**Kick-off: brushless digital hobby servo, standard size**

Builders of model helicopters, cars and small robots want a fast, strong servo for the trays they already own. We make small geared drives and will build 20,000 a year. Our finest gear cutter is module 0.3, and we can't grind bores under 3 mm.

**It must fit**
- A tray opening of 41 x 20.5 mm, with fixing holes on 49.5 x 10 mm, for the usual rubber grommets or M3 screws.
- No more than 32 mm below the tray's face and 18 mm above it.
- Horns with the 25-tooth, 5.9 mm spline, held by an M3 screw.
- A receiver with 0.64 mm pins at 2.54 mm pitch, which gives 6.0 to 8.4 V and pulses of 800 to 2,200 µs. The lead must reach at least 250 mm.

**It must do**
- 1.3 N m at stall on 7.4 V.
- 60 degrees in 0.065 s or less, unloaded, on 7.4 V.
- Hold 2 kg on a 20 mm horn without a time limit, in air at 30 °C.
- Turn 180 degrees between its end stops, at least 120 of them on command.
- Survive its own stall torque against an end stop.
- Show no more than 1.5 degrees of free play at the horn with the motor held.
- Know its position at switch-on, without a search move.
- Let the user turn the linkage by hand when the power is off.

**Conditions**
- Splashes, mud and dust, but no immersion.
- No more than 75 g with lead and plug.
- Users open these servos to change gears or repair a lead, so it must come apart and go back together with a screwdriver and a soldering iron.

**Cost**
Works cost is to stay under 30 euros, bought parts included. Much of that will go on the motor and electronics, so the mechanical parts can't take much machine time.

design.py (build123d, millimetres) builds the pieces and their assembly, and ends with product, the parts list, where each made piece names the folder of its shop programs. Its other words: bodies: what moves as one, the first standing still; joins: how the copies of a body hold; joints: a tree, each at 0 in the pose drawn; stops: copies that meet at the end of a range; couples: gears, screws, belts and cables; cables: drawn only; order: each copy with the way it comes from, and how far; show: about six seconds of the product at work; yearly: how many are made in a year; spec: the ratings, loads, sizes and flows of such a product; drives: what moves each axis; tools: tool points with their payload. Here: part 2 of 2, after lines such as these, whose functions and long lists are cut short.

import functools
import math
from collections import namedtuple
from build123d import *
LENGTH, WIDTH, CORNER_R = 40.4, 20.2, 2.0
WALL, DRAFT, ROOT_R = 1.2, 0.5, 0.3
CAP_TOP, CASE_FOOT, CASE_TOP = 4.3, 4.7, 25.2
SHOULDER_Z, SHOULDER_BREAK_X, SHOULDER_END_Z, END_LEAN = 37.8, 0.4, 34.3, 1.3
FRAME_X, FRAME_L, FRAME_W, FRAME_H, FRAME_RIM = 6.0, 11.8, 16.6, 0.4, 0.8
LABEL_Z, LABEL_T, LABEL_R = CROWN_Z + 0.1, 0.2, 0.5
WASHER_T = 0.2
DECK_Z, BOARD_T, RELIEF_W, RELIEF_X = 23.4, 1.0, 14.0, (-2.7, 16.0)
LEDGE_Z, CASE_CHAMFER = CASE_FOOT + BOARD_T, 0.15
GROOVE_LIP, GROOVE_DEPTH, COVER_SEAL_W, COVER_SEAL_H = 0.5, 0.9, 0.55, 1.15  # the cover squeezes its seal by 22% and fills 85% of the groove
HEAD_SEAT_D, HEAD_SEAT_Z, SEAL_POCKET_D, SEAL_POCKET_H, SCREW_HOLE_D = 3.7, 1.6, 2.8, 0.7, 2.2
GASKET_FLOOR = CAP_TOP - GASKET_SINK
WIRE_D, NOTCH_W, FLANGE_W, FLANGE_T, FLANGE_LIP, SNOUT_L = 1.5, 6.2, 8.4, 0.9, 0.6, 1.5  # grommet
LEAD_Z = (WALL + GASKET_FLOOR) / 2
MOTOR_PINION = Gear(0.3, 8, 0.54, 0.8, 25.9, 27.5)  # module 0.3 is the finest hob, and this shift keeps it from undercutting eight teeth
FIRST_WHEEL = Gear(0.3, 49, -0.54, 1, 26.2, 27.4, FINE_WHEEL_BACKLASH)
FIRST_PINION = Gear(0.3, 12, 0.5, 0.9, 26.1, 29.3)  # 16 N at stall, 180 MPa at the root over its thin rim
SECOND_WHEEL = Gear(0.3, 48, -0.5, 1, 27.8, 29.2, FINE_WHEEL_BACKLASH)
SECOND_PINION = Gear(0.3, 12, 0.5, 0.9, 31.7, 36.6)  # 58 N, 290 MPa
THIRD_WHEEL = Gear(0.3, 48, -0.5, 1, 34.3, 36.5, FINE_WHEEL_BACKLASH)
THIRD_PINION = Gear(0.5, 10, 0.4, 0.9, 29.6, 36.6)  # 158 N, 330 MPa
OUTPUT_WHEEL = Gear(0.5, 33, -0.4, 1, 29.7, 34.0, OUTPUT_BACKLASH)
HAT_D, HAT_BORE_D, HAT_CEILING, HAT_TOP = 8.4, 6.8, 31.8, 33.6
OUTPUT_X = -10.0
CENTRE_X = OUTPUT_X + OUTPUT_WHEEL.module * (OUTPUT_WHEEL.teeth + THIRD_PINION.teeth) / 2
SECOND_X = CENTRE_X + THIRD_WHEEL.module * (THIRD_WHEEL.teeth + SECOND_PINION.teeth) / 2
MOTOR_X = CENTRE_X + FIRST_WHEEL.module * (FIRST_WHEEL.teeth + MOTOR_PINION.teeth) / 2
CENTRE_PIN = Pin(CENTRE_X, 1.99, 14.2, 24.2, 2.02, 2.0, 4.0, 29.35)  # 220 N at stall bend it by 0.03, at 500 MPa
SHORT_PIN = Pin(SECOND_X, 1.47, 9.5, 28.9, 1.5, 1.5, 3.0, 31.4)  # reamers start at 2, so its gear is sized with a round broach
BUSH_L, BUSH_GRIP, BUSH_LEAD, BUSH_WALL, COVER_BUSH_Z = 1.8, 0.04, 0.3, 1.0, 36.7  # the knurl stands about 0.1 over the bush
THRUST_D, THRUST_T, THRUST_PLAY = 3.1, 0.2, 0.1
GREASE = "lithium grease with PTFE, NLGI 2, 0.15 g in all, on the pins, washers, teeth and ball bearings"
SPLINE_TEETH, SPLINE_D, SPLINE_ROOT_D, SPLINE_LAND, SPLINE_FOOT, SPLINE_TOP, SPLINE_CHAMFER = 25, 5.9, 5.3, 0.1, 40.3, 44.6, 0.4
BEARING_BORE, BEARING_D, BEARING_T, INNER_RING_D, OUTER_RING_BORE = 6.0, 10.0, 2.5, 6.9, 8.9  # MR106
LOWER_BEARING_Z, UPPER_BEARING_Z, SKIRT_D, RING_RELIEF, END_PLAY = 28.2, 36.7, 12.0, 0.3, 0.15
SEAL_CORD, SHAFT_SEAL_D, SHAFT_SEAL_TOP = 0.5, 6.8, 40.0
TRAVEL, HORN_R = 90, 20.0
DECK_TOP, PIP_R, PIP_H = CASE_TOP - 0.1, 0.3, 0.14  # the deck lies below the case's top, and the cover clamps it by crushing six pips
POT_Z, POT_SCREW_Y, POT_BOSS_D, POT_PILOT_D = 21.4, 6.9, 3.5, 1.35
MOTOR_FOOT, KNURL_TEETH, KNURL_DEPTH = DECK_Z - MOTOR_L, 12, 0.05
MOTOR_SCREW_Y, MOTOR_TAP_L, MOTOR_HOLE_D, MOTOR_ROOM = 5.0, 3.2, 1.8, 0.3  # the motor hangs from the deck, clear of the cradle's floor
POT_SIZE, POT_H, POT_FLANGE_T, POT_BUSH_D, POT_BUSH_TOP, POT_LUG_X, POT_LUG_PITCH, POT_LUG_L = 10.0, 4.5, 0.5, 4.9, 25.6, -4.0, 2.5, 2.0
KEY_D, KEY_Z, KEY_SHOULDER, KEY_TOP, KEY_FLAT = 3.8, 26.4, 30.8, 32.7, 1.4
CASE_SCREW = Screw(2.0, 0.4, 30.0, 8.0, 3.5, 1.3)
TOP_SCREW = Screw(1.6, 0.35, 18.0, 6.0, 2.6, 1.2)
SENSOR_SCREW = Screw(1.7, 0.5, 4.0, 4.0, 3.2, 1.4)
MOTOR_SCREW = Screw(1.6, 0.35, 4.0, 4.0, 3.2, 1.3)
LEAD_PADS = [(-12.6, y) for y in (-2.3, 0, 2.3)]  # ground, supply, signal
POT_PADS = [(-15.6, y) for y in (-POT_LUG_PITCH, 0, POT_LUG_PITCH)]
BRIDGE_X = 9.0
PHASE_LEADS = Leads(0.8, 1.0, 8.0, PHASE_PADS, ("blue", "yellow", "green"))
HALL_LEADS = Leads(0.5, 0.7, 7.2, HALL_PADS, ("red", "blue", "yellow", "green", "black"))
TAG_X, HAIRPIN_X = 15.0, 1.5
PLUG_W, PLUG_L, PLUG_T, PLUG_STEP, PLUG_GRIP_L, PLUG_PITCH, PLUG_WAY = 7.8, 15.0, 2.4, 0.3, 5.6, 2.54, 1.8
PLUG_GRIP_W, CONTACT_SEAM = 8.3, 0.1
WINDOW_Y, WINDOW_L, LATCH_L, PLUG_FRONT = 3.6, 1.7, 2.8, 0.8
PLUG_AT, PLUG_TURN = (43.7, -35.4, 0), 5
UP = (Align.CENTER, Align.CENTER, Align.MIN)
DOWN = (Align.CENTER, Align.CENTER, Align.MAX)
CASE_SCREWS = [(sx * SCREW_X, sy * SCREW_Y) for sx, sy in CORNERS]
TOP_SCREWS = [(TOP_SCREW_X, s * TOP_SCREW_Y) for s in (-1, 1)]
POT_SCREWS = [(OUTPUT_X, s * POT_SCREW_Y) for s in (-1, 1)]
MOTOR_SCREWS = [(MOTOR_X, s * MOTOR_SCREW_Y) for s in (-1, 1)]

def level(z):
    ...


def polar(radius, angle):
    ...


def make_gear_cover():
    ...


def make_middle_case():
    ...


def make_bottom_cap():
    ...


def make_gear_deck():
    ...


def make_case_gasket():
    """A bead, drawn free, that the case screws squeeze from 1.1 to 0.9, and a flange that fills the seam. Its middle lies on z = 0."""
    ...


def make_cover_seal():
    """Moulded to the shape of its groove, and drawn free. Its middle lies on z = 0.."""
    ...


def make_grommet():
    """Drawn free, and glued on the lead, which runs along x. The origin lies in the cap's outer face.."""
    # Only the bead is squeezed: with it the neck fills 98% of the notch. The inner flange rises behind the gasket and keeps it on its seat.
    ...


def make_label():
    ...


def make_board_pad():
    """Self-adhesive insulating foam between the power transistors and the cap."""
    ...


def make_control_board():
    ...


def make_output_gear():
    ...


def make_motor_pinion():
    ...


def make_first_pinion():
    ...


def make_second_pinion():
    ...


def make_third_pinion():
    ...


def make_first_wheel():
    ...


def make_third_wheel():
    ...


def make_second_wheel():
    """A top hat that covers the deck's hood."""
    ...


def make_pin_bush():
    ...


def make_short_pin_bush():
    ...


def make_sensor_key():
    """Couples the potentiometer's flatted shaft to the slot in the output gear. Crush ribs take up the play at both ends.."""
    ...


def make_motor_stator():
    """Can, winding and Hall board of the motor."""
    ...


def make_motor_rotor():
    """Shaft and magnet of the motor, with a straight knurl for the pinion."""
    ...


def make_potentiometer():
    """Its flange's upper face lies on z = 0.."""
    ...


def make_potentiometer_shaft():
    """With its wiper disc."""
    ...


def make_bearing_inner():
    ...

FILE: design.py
def make_bearing_outer():
    with BuildPart() as ring:
        Cylinder(BEARING_D / 2, BEARING_T, align=UP)
        chamfer(ring.edges().filter_by(GeomType.CIRCLE), 0.15)
        Hole(OUTER_RING_BORE / 2)
    return ring.part


def dowel(diameter, length):
    with BuildPart() as pin:
        Cylinder(diameter / 2, length, align=UP)
        chamfer(pin.edges().filter_by(GeomType.CIRCLE), 0.15)
    return pin.part


def make_centre_pin():
    return dowel(CENTRE_PIN.d, CENTRE_PIN.length)


def make_short_pin():
    return dowel(SHORT_PIN.d, SHORT_PIN.length)


def pan_screw(size):
    """A cross-recessed pan head screw: its head bears on z = 0."""
    diameter, length, head_d, head_h = size.d, size.length, size.head_d, size.head_h
    with BuildPart() as recess:
        with Locations((0, 0, head_h)):
            Cone(0.1 * head_d, 0.36 * head_d, 0.75 * head_h, align=DOWN)
        with BuildSketch():
            Rectangle(head_d, 0.16 * head_d)
            Rectangle(0.16 * head_d, head_d)
        extrude(amount=head_h, mode=Mode.INTERSECT)
    with BuildPart() as screw:
        Cylinder(head_d / 2, head_h, align=UP)
        fillet(screw.edges().sort_by(Axis.Z)[-1], 0.35 * head_h)
        Cylinder(diameter / 2, length, align=DOWN)
        chamfer(screw.edges().sort_by(Axis.Z)[0], 0.15 * diameter)
        add(recess.part, mode=Mode.SUBTRACT)
    return screw.part


def make_case_screw():
    return pan_screw(CASE_SCREW)


def make_top_screw():
    return pan_screw(TOP_SCREW)


def make_sensor_screw():
    return pan_screw(SENSOR_SCREW)


def make_motor_screw():
    return pan_screw(MOTOR_SCREW)


def o_ring(bore):
    with BuildPart() as ring:
        Torus((bore + SEAL_CORD) / 2, SEAL_CORD / 2)
    return ring.part


def make_shaft_seal():
    return o_ring(BEARING_BORE)


def make_screw_seal():
    return o_ring(CASE_SCREW.d)


def make_sealing_washer():
    """Under each top screw's head."""
    with BuildPart() as washer:
        Cylinder(TOP_SCREW.head_d / 2, WASHER_T, align=DOWN)
        Hole(TOP_SCREW.d / 2)
    return washer.part


def thrust_washer(pin):
    with BuildPart() as washer:
        Cylinder(THRUST_D / 2, THRUST_T, align=UP)
        Hole((pin.bush_bore + THRUST_PLAY) / 2)
    return washer.part


def make_centre_washer():
    return thrust_washer(CENTRE_PIN)


def make_short_pin_washer():
    return thrust_washer(SHORT_PIN)


PLUG_WAYS = [k * PLUG_PITCH for k in (-1, 0, 1)]
PLUG_AXIS_Z = PLUG_STEP + PLUG_T / 2


def make_plug_housing():
    """Its mating face lies on y = 0, and the wires leave toward +y."""
    front, top = (Align.CENTER, Align.MIN, Align.CENTER), PLUG_STEP + PLUG_T
    with BuildPart() as plug:
        with Locations((0, 0, PLUG_AXIS_Z)):
            Box(PLUG_W, PLUG_L, PLUG_T, align=front)
        chamfer(plug.edges().filter_by(Axis.Y).group_by(Axis.Z)[0], 0.4)
        with Locations((0, PLUG_L - PLUG_GRIP_L / 2, 0)):
            Box(PLUG_GRIP_W, PLUG_GRIP_L, top, align=UP)
        fillet(plug.edges().filter_by(Axis.Y).group_by(Axis.Z)[-1], 0.15)
        with Locations(*[(x, PLUG_FRONT, PLUG_AXIS_Z) for x in PLUG_WAYS]):
            Box(PLUG_WAY, PLUG_L, PLUG_WAY, align=front, mode=Mode.SUBTRACT)
            Box(0.9, 2 * PLUG_FRONT, 0.9, mode=Mode.SUBTRACT)
        with BuildSketch(Plane.XZ):
            with Locations(*[(x, PLUG_AXIS_Z) for x in PLUG_WAYS]):
                Rectangle(1.6, 1.6)
        extrude(amount=-0.4, taper=40, mode=Mode.SUBTRACT)
        # A window over each contact, and behind it a latch with a barb
        with BuildSketch(level(top)):
            with Locations(*[(x, WINDOW_Y + (WINDOW_L + LATCH_L) / 2) for x in PLUG_WAYS]):
                Rectangle(PLUG_WAY, WINDOW_L + LATCH_L)
            with Locations(*[(x, WINDOW_Y + WINDOW_L + LATCH_L / 2) for x in PLUG_WAYS]):
                Rectangle(PLUG_WAY - 0.5, LATCH_L, mode=Mode.SUBTRACT)
        extrude(amount=-PLUG_T / 2, mode=Mode.SUBTRACT)
        with Locations(*[(x, WINDOW_Y + WINDOW_L + 0.3, top) for x in PLUG_WAYS]):
            Box(PLUG_WAY - 0.5, 0.6, 0.8, align=DOWN)
    return plug.part


def make_plug_contact():
    """A crimp socket along y: box, floor and barrel."""
    front, size = (Align.CENTER, Align.MIN, Align.CENTER), PLUG_WAY - 0.04
    with BuildPart() as contact:
        Box(size, WINDOW_Y + WINDOW_L - PLUG_FRONT - 0.05, size, align=front)
        Box(0.7, PLUG_L, 0.7, align=front, mode=Mode.SUBTRACT)
        with Locations((size / 4, 0, size / 2)):
            Box(CONTACT_SEAM, PLUG_L, 4 * CONTACT_SEAM, align=front, mode=Mode.SUBTRACT)
        with Locations((0, 0, 0.1 - size / 2)):
            Box(1.0, 11, 0.2, align=front)
        with BuildSketch(Plane.XZ.offset(-8)):
            Rectangle(size, size)
        extrude(amount=-4)
        with BuildSketch(Plane.XZ.offset(-10)):
            Circle(WIRE_D / 2)
        extrude(amount=-2, mode=Mode.SUBTRACT)
    return contact.part


LIE = Pos(0, 0, WIDTH / 2) * Rot(90, 0, 0)
PLUG = Pos(*PLUG_AT) * Rot(0, 0, PLUG_TURN)
OUT, IN = [0, -1, 0], [0, 1, 0]


def place(x=0, y=0, z=0, turn=0, flip=False):
    return LIE * Pos(x, y, z) * Rot(180 if flip else 0, 0, turn)


def point(x, y, z):
    return [x, -z, y + WIDTH / 2]


def way(x, y, z):
    return [x, -z, y]


def meshed(turn, gear, other, side):
    """The turn that puts other in mesh with gear; side is 1 if other lies toward +x, and -1 if toward -x."""
    return 90 + 90 * side + (180 - gear.teeth * (turn - 90 + 90 * side)) / other.teeth


THIRD_TURN = meshed(0, OUTPUT_WHEEL, THIRD_PINION, 1)
SECOND_TURN = meshed(THIRD_TURN, THIRD_WHEEL, SECOND_PINION, 1)
FIRST_TURN = meshed(SECOND_TURN, SECOND_WHEEL, FIRST_PINION, -1)
MOTOR_TURN = meshed(FIRST_TURN, FIRST_WHEEL, MOTOR_PINION, 1)

if __name__ == "__main__":
    bush, inner, outer, contact, washer = make_pin_bush(), make_bearing_inner(), make_bearing_outer(), make_plug_contact(), make_sealing_washer()
    case_screw, top_screw, sensor_screw, motor_screw, screw_seal = make_case_screw(), make_top_screw(), make_sensor_screw(), make_motor_screw(), make_screw_seal()
    assembly = Compound(children=[
        place() * make_middle_case(),  # Middle case-1
        place() * make_gear_cover(),  # Gear cover-1
        place() * make_bottom_cap(),  # Bottom cap-1
        place() * make_gear_deck(),  # Gear deck-1
        place(z=(GASKET_FLOOR + CASE_FOOT) / 2) * make_case_gasket(),  # Case gasket-1
        place(z=CASE_TOP - GROOVE_DEPTH / 2) * make_cover_seal(),  # Cover seal-1
        place(-LENGTH / 2, 0, LEAD_Z) * make_grommet(),  # Grommet-1
        place(FRAME_X, 0, LABEL_Z) * make_label(),  # Label-1
        place(z=CASE_FOOT) * make_control_board(),  # Control board-1
        place(BRIDGE_X, 0, WALL) * make_board_pad(),  # Board pad-1
        place(MOTOR_X, 0, DECK_Z) * make_motor_stator(),  # Motor stator-1
        place(MOTOR_X, 0, DECK_Z) * make_motor_rotor(),  # Motor rotor-1
        place(MOTOR_X, 0, MOTOR_PINION.foot, MOTOR_TURN) * make_motor_pinion(),  # Motor pinion-1
        place(CENTRE_X, 0, FIRST_WHEEL.foot, FIRST_TURN) * make_first_wheel(),  # First wheel-1
        place(CENTRE_X, 0, FIRST_PINION.foot, FIRST_TURN) * make_first_pinion(),  # First pinion-1
        place(SECOND_X, 0, SECOND_WHEEL.foot, SECOND_TURN) * make_second_wheel(),  # Second wheel-1
        place(SECOND_X, 0, SECOND_PINION.foot, SECOND_TURN) * make_second_pinion(),  # Second pinion-1
        place(CENTRE_X, 0, THIRD_WHEEL.foot, THIRD_TURN) * make_third_wheel(),  # Third wheel-1
        place(CENTRE_X, 0, THIRD_PINION.foot, THIRD_TURN) * make_third_pinion(),  # Third pinion-1
        place(OUTPUT_X, 0, LOWER_BEARING_Z) * make_output_gear(),  # Output gear-1
        place(CENTRE_X, 0, CENTRE_PIN.foot) * make_centre_pin(),  # Centre pin-1
        place(SECOND_X, 0, SHORT_PIN.foot) * make_short_pin(),  # Short pin-1
        place(CENTRE_X, 0, CENTRE_PIN.washer_z) * make_centre_washer(),  # Centre washer-1
        place(SECOND_X, 0, SHORT_PIN.washer_z) * make_short_pin_washer(),  # Short pin washer-1
        place(CENTRE_X, 0, CENTRE_PIN.foot) * bush,  # Pin bush-1
        place(CENTRE_X, 0, COVER_BUSH_Z + BUSH_L, flip=True) * bush,  # Pin bush-2
        place(SECOND_X, 0, COVER_BUSH_Z + BUSH_L, flip=True) * make_short_pin_bush(),  # Short pin bush-1
        *[place(OUTPUT_X, 0, z) * inner for z in (LOWER_BEARING_Z, UPPER_BEARING_Z)],  # Bearing inner
        *[place(OUTPUT_X, 0, z) * outer for z in (LOWER_BEARING_Z, UPPER_BEARING_Z)],  # Bearing outer
        place(OUTPUT_X, 0, SHAFT_SEAL_TOP - SEAL_CORD / 2) * make_shaft_seal(),  # Shaft seal-1
        place(OUTPUT_X, 0, POT_Z) * make_potentiometer(),  # Potentiometer-1
        place(OUTPUT_X, 0, POT_Z) * make_potentiometer_shaft(),  # Potentiometer shaft-1
        place(OUTPUT_X, 0, KEY_Z) * make_sensor_key(),  # Sensor key-1
        *[place(x, y, POT_Z - POT_FLANGE_T, flip=True) * sensor_screw for x, y in POT_SCREWS],  # Sensor screw
        *[place(x, y, DECK_TOP) * motor_screw for x, y in MOTOR_SCREWS],  # Motor screw
        *[place(x, y, SHOULDER_Z, 30) * top_screw for x, y in TOP_SCREWS],  # Top screw
        *[place(x, y, SHOULDER_Z) * washer for x, y in TOP_SCREWS],  # Sealing washer
        *[place(x, y, HEAD_SEAT_Z, flip=True) * case_screw for x, y in CASE_SCREWS],  # Case screw
        *[place(x, y, HEAD_SEAT_Z + SEAL_POCKET_H - SEAL_CORD / 2) * screw_seal for x, y in CASE_SCREWS],  # Screw seal
        PLUG * make_plug_housing(),  # Plug housing-1
        *[PLUG * Pos(x, PLUG_FRONT, PLUG_AXIS_Z) * contact for x in PLUG_WAYS],  # Plug contact
    ])


def copies(name, count):
    return [f"{name}-{k + 1}" for k in range(count)]


def made(folder, material, finish):
    return {"folder": folder, "material": material, "finish": finish}


def thread(screw, forming=False):
    return [{"male": True, "d": screw.d, "pitch": -screw.pitch if forming else screw.pitch, "from": [0, 0, screw.thread - screw.length], "to": [0, 0, -screw.length]}]


def wire(diameter, colour, stations):
    return {"d": diameter, "finish": f"{colour} plastic", "through": [["case", list(at), list(heading)] for at, heading in stations]}


def lead_core(k, colour):
    """One core of the 300 mm lead, k = -1, 0 or 1: from its solder hole through the grommet, round behind the servo and into its contact."""
    x, y = LEAD_PADS[k + 1]
    across, level_z = k * WIRE_D, WIDTH / 2 + k * WIRE_D
    back = (-math.sin(math.radians(PLUG_TURN)), math.cos(math.radians(PLUG_TURN)), 0)
    in_plug = lambda along: tuple((PLUG * Pos(PLUG_WAYS[k + 1], along, PLUG_AXIS_Z)).position)
    return wire(WIRE_D, colour, [
        (point(x, y, CASE_FOOT - WIRE_D / 2), way(-1, 0, 0)),
        (point(-LENGTH / 2 + WALL + FLANGE_T, across, LEAD_Z), way(-1, 0, 0)),
        (point(-LENGTH / 2 - SNOUT_L, across, LEAD_Z), way(-1, 0, 0)),
        ((-27.0, 2.9, level_z - 1.2), (0, 1, 0)),
        ((-26.4, 12.0, level_z), (0.15, 1, 0.1)),
        ((-23.7, 18.4, level_z), (0.45, 1, 0)),
        ((-20.3, 28.4, level_z), (0.2, 1, 0)),
        ((-18.0 - across * 0.5, 70.0, 6.0 + across * 0.85), (0, 1, -0.1)),
        ((14.0, 116.0 + across, WIRE_D / 2), (1, 0, 0)),
        ((47.0 + across, 70.0, WIRE_D / 2), (0, -1, 0)),
        ((44.0 + across, 4.0, 1.2), (-0.12, -1, 0)),
        ((42.0 + across, -10.0, PLUG_AXIS_Z), (-0.08, -1, 0)),
        (in_plug(PLUG_L + 0.5), [-c for c in back]),
        (in_plug(PLUG_FRONT + 10), [-c for c in back])])


def motor_wire(leads, k):
    """30 to 35 long, from a tag on the motor's back round a hairpin to its solder hole: it is soldered with the board 20 outside the case."""
    (x, y), bend_r = leads.pads[k], 3 * leads.d
    radius, side = bend_r + (len(leads.pads) - 1 - k) * leads.pitch, math.copysign(1, y)
    back_y = y - side * k * leads.pitch
    out_y, run = back_y - 2 * side * radius, math.atan2(y - back_y, x - HAIRPIN_X)
    return wire(leads.d, leads.colours[k], [
        (point(TAG_X, out_y, MOTOR_FOOT - leads.d / 2), way(-1, 0, 0)),
        (point(TAG_X - 4, out_y, leads.z), way(-1, 0, 0)),
        (point(HAIRPIN_X, out_y, leads.z), way(-1, 0, 0)),
        (point(HAIRPIN_X - radius, back_y - side * radius, leads.z), way(0, side, 0)),
        (point(HAIRPIN_X, back_y, leads.z), way(1, 0, 0)),
        (point(x - bend_r * math.cos(run), y - bend_r * math.sin(run), leads.z), way(*polar(1, run), 0)),
        (point(x, y, LEDGE_Z), IN)])


def looped_wire(colour, pad):
    """From a lug of the potentiometer to its solder hole, with a loop that lets the board come out as far."""
    (x, y), radius, low, high, aside = pad, 2.2, 8.6, 12.2, 0.3
    return wire(0.7, colour, [
        (point(OUTPUT_X + POT_LUG_X, y, POT_Z - POT_H - POT_LUG_L), IN),
        (point(x, y, low), IN),
        (point(x + radius, y + aside, low - radius), way(1, 0, 0)),
        (point(x + 2 * radius, y + 2 * aside, low), OUT),
        (point(x + 2 * radius, y + 2 * aside, high), OUT),
        (point(x + radius, y + 3 * aside, high + radius), way(-1, 0, 0)),
        (point(x, y + 3 * aside, high), IN),
        (point(x, y + 3 * aside, low), IN),
        (point(x, y, LEDGE_Z), IN)])


MOTOR = "brushless inner-rotor motor 17 x 15, 4 poles, 3 Hall sensors, 7.4 V, 10 W continuous, 7500 rpm/V, 1.35 ohm, knurled shaft 1, 2 x M1.6 in its face, leads 35"
POT = "servo potentiometer 10 mm, 5k linear, 220 deg, flatted shaft 2, flange"
BEARING = "open ball bearing MR106, 6 x 10 x 2.5, greased"
SOCKET = "JR servo plug, 3 ways, 2.54 pitch, gold crimp contacts for 22 AWG, 3 A, 5 A peak"
GEAR_STEEL = "case-hardening steel 16MnCr5"
TOUGH_STEEL = "alloy steel 42CrMo4"  # cut as sold, at 30 HRC

product = {
    "name": "Brushless digital hobby servo",
    "yearly": 20000,
    "pieces": {
        "Middle case": made("middle_case", "aluminium 6063-T6", "#b9b388 anodised aluminium"),
        "Gear cover": made("gear_cover", "PA6-GF30", "#2b2b2e plastic"),
        "Bottom cap": made("bottom_cap", "PA6-GF30", "#2b2b2e plastic"),
        "Gear deck": made("gear_deck", "PA6-GF30", "#2b2b2e plastic"),
        "Case gasket": made("case_gasket", "silicone", "#a52a1e plastic"),
        "Cover seal": made("cover_seal", "silicone", "#a52a1e plastic"),
        "Grommet": made("grommet", "rubber NBR", "black rubber"),
        "Label": made("label", "PET", "black plastic"),
        "Control board": made("control_board", "FR4", "red plastic"),
        "Board pad": made("board_pad", "foam", "grey foam"),
        "Motor pinion": made("motor_pinion", "brass C360", "brass"),
        "First wheel": made("first_wheel", "aluminium 7075-T6", "aluminium"),
        "First pinion": made("first_pinion", "phosphor bronze", "bronze"),
        "Second wheel": made("second_wheel", "brass C360", "brass"),
        "Second pinion": made("second_pinion", GEAR_STEEL, "steel"),
        "Third wheel": made("third_wheel", TOUGH_STEEL, "steel"),
        "Third pinion": made("third_pinion", GEAR_STEEL, "steel"),
        "Output gear": made("output_gear", "sintered steel", "steel"),
        "Pin bush": made("pin_bush", "brass C360", "brass"),
        "Short pin bush": made("short_pin_bush", "brass C360", "brass"),
        "Sensor key": made("sensor_key", "PA6", "black plastic"),
        "Motor stator": {"bought": MOTOR, "material": "steel", "finish": "steel", "grams": 15,
                         "threads": [{"male": False, "d": MOTOR_SCREW.d, "pitch": MOTOR_SCREW.pitch, "from": [0, y, 0], "to": [0, y, -MOTOR_TAP_L]} for _, y in MOTOR_SCREWS]},
        "Motor rotor": {"bought": MOTOR, "material": "steel", "finish": "steel", "grams": 3},
        "Potentiometer": {"bought": POT, "finish": "black plastic", "grams": 1.5},
        "Potentiometer shaft": {"bought": POT, "material": "brass", "finish": "brass", "grams": 0.4},
        "Bearing inner": {"bought": BEARING, "material": "bearing steel 100Cr6", "finish": "steel", "grams": 0.3},
        "Bearing outer": {"bought": BEARING, "material": "bearing steel 100Cr6", "finish": "steel", "grams": 0.3},
        "Centre pin": {"bought": "hardened ground pin 1.99 x 14.2", "material": "bearing steel 100Cr6", "finish": "steel"},
        "Short pin": {"bought": "hardened ground pin 1.47 x 9.5", "material": "bearing steel 100Cr6", "finish": "steel"},
        "Centre washer": {"bought": "bronze thrust washer 2.1 x 3.1 x 0.2", "material": "phosphor bronze", "finish": "bronze"},
        "Short pin washer": {"bought": "bronze thrust washer 1.6 x 3.1 x 0.2", "material": "phosphor bronze", "finish": "bronze"},
        "Motor screw": {"bought": "ISO7045 M1.6x4"},
        "Case screw": {"bought": "thread-forming pan head screw 2 x 30, cross recess, head 3.5", "material": "steel", "finish": "blackened steel",
                       "threads": thread(CASE_SCREW, forming=True)},
        "Top screw": {"bought": "precision pan head screw M1.6 x 18, cross recess, head 2.6, locking patch", "material": "steel", "finish": "blackened steel",
                      "threads": thread(TOP_SCREW)},
        "Sensor screw": {"bought": "thread-forming pan head screw 1.7 x 4, cross recess", "material": "steel", "finish": "zinc steel",
                         "threads": thread(SENSOR_SCREW, forming=True)},
        "Sealing washer": {"bought": "nylon sealing washer 1.6 x 2.6 x 0.2", "material": "PA6", "finish": "black plastic"},
        "Shaft seal": {"bought": "ORING 6x0.5", "material": "rubber NBR"},
        "Screw seal": {"bought": "ORING 2x0.5", "material": "rubber NBR"},
        "Plug housing": {"bought": SOCKET, "material": "PBT-GF30", "finish": "#2b2b2e plastic", "grams": 0.25},
        "Plug contact": {"bought": SOCKET, "material": "phosphor bronze", "finish": "gold", "grams": 0.1},
    },
    "bodies": {
        "case": ["Middle case-1"],
        "output": ["Output gear-1", "Bearing outer-1", "Bearing inner-2", "Sensor key-1", "Potentiometer shaft-1"],
        "third gear": ["Third wheel-1", "Third pinion-1"],
        "second gear": ["Second wheel-1", "Second pinion-1"],
        "first gear": ["First wheel-1", "First pinion-1"],
        "rotor": ["Motor rotor-1", "Motor pinion-1"],
    },
    "joins": [
        ["Motor stator-1", "Middle case-1", "glue"],  # heat-conducting silicone
        # Label and pad are self-adhesive
        ["Label-1", "Gear cover-1", "glue"],
        ["Board pad-1", "Bottom cap-1", "glue"],
        ["Motor pinion-1", "Motor rotor-1", "press"],
        ["First wheel-1", "First pinion-1", "press"],
        ["Second wheel-1", "Second pinion-1", "press"],
        ["Third wheel-1", "Third pinion-1", "press"],
        ["Short pin-1", "Gear deck-1", "press"],  # the ribs take up the moulding's scatter, so that the post neither cracks nor lets go
        ["Sensor key-1", "Potentiometer shaft-1", "press"],  # two crush ribs push the shaft's flat against the key's
        ["Pin bush-1", "Gear deck-1", "press"],
        ["Pin bush-2", "Gear cover-1", "press"],
        ["Short pin bush-1", "Gear cover-1", "press"],
        ["Bearing outer-1", "Output gear-1", "press"],
        ["Bearing outer-2", "Gear cover-1", "press"],
    ],
    "joints": [
        {"name": "output", "type": "hinge", "on": "case", "moves": "output", "at": point(OUTPUT_X, 0, UPPER_BEARING_Z), "axis": OUT, "range": [-TRAVEL, TRAVEL]},
        {"name": "third gear", "type": "hinge", "on": "case", "moves": "third gear", "at": point(CENTRE_X, 0, THIRD_WHEEL.foot), "axis": OUT},
        {"name": "second gear", "type": "hinge", "on": "case", "moves": "second gear", "at": point(SECOND_X, 0, HAT_TOP), "axis": OUT},
        {"name": "first gear", "type": "hinge", "on": "case", "moves": "first gear", "at": point(CENTRE_X, 0, FIRST_WHEEL.top), "axis": OUT},
        {"name": "rotor", "type": "hinge", "on": "case", "moves": "rotor", "at": point(MOTOR_X, 0, DECK_Z), "axis": OUT},
    ],
    # The controller keeps within 75 degrees and brakes from full speed in 10, so that only a horn forced round meets the stops.
    "stops": [{"joint": "output", "at": s * TRAVEL, "between": ["Output gear-1", "Gear cover-1"]} for s in (-1, 1)],
    "couples": [
        {"follows": "third gear", "drive": "output", "ratio": -OUTPUT_WHEEL.teeth / THIRD_PINION.teeth, "between": ["Third pinion-1", "Output gear-1"]},
        {"follows": "second gear", "drive": "third gear", "ratio": -THIRD_WHEEL.teeth / SECOND_PINION.teeth, "between": ["Second pinion-1", "Third wheel-1"]},
        {"follows": "first gear", "drive": "second gear", "ratio": -SECOND_WHEEL.teeth / FIRST_PINION.teeth, "between": ["First pinion-1", "Second wheel-1"]},
        {"follows": "rotor", "drive": "first gear", "ratio": -FIRST_WHEEL.teeth / MOTOR_PINION.teeth, "between": ["Motor pinion-1", "First wheel-1"]},
    ],
    # 5.73 mN m at 4.5 A x 323.4 x 0.76 (greased, friction 0.1) = 1.41 N m at stall, 1.35 warm; 55,500 rpm / 323.4 = 1030 degrees a second without load.
    # Holding the rated third takes 1.1 A and 1.8 W, and warms the case by 30 K.
    "drives": [{"joint": "output", "by": ["Motor stator-1", "Motor rotor-1"], "rated": 0.43, "peak": 1.3, "speed": 1030, "brake": False}],
    # The load hangs on the user's horn, which is no part of the servo
    "tools": [{"on": "Output gear-1", "at": point(OUTPUT_X + HORN_R, 0, SPLINE_TOP), "payload_kg": 2}],
    # Supply: 6.0 to 8.4 V from the receiver, 30 mA idle, 4.5 A at stall, by the red and brown 22 AWG cores to J1. Taking it away stops the servo.
    # Logic rail: 5 V, 30 mA, from the regulator U2, for the controller U1, the Hall sensors and the potentiometer.
    # Command: pulses of 800 to 2200 us for 150 of the 180 degrees, by the orange core through J1 and Q10 to U1.
    # Motor: three half bridges Q1 to Q6, by three 26 AWG PTFE wires from J2, at most 70 milliohms in all with the shunt. Hall sensors: five wires from J3 to U1, which pulls them up.
    # Protection: U1 reads the bridges' current at the shunt R13, limits it to 4.5 A, and to 1.5 A after 0.6 s of stall.
    # It reads the thermistor R14 between motor and bridges, cuts back from 70 C and stops at 85 C, or if the wiper and the Hall count disagree.
    # Potentiometer: three wires from J4, its wiper to U1's converter. There is no brake, fan or stop button.
    "cables": [
        # The three cores are one bonded ribbon, split at both ends
        *[lead_core(k, colour) for k, colour in zip((-1, 0, 1), ("#7a3b30", "#d8432f", "#ff9a2e"))],
        *[motor_wire(leads, k) for leads in (PHASE_LEADS, HALL_LEADS) for k in range(len(leads.pads))],
        *[looped_wire(colour, pad) for pad, colour in zip(POT_PADS, ("black", "white", "red"))],
    ],
    "order": [
        {"put": ["Middle case-1"]},
        {"group": "motor", "steps": [
            {"put": ["Motor stator-1", "Motor rotor-1"]},
            {"put": ["Motor pinion-1"], "from": OUT, "travel": 5}]},
        {"group": "sensor", "steps": [
            {"put": ["Potentiometer-1", "Potentiometer shaft-1"]},
            {"put": ["Sensor key-1"], "from": OUT, "travel": 5}]},
        {"group": "first gear", "steps": [{"put": ["First wheel-1"]}, {"put": ["First pinion-1"], "from": OUT, "travel": 4}]},
        {"group": "deck", "steps": [
            {"put": ["Gear deck-1"]},
            {"put": ["Pin bush-1", "Short pin-1"], "from": OUT, "travel": 10},
            {"put": ["@sensor"], "from": IN, "travel": 15},
            {"put": copies("Sensor screw", 2), "from": IN, "travel": 10},
            {"put": ["@first gear"], "path": [way(0, 0, 0.3), way(0, 20, 0)], "grease": GREASE},
            {"put": ["Centre pin-1"], "from": OUT, "travel": 16, "grease": GREASE},
            {"put": ["@motor"], "from": IN, "travel": 8},
            {"put": copies("Motor screw", 2), "from": OUT, "travel": 10}]},
        {"put": ["@deck"], "from": OUT, "travel": 20},
        {"put": ["Cover seal-1"], "from": OUT, "travel": 16},
        {"put": ["Centre washer-1", "Short pin washer-1"], "from": OUT, "travel": 12, "grease": GREASE},
        {"group": "second gear", "steps": [{"put": ["Second wheel-1"]}, {"put": ["Second pinion-1"], "from": OUT, "travel": 4}]},
        {"put": ["@second gear"], "from": OUT, "travel": 12, "grease": GREASE},

        {"group": "output gear", "steps": [
            {"put": ["Output gear-1"]},
            {"put": ["Bearing inner-1", "Bearing outer-1"], "from": IN, "travel": 5}]},
        {"put": ["@output gear"], "from": OUT, "travel": 12, "grease": GREASE},
        {"group": "third gear", "steps": [{"put": ["Third pinion-1"]}, {"put": ["Third wheel-1"], "from": OUT, "travel": 4}]},
        {"put": ["@third gear"], "from": OUT, "travel": 16, "grease": GREASE},
        {"group": "cover", "steps": [
            {"put": ["Gear cover-1"]},
            {"put": ["Pin bush-2", "Short pin bush-1", "Shaft seal-1"], "from": IN, "travel": 16},
            {"put": ["Bearing inner-2", "Bearing outer-2"], "from": IN, "travel": 16}]},
        {"put": ["@cover"], "from": OUT, "travel": 22},
        {"put": copies("Sealing washer", 2), "from": OUT, "travel": 8},
        {"put": copies("Top screw", 2), "from": OUT, "travel": 26},
        # All wires are soldered with the board outside, and fold as it goes in
        {"put": ["Control board-1"], "from": IN, "travel": 20},
        # The grommet is threaded on the lead before this is soldered, and the cap closes over it
        {"group": "cap", "steps": [
            {"put": ["Bottom cap-1"]},
            {"put": ["Board pad-1", "Grommet-1"], "from": OUT, "travel": 6},
            {"put": ["Case gasket-1"], "from": OUT, "travel": 5},
            {"put": copies("Screw seal", 4), "from": IN, "travel": 4}]},
        {"put": ["@cap"], "from": IN, "travel": 8},
        {"put": copies("Case screw", 4), "from": IN, "travel": 34},
        {"put": ["Label-1"], "from": OUT, "travel": 6},
        # The lead comes with its contacts crimped on and latched into the housing
        {"put": ["Plug housing-1", *copies("Plug contact", 3)], "from": [0, 0, 1], "travel": 25},
    ],
    "show": [
        {"move": {"output": 75}, "seconds": 1.2},
        {"move": {"output": -75}, "seconds": 1.8},
        {"move": {"output": 30}, "seconds": 1.0},
        {"move": {"output": -30}, "seconds": 1.0},
        {"move": {"output": 0}, "seconds": 1.0},
    ],
    "spec": {
        "grams": 66,
        "volts": 7.4,
        "loads": [{"joint": "output", "newton_metres": 1.3}],
        "mates": [["Output gear-1", "M3"]],
    },
}
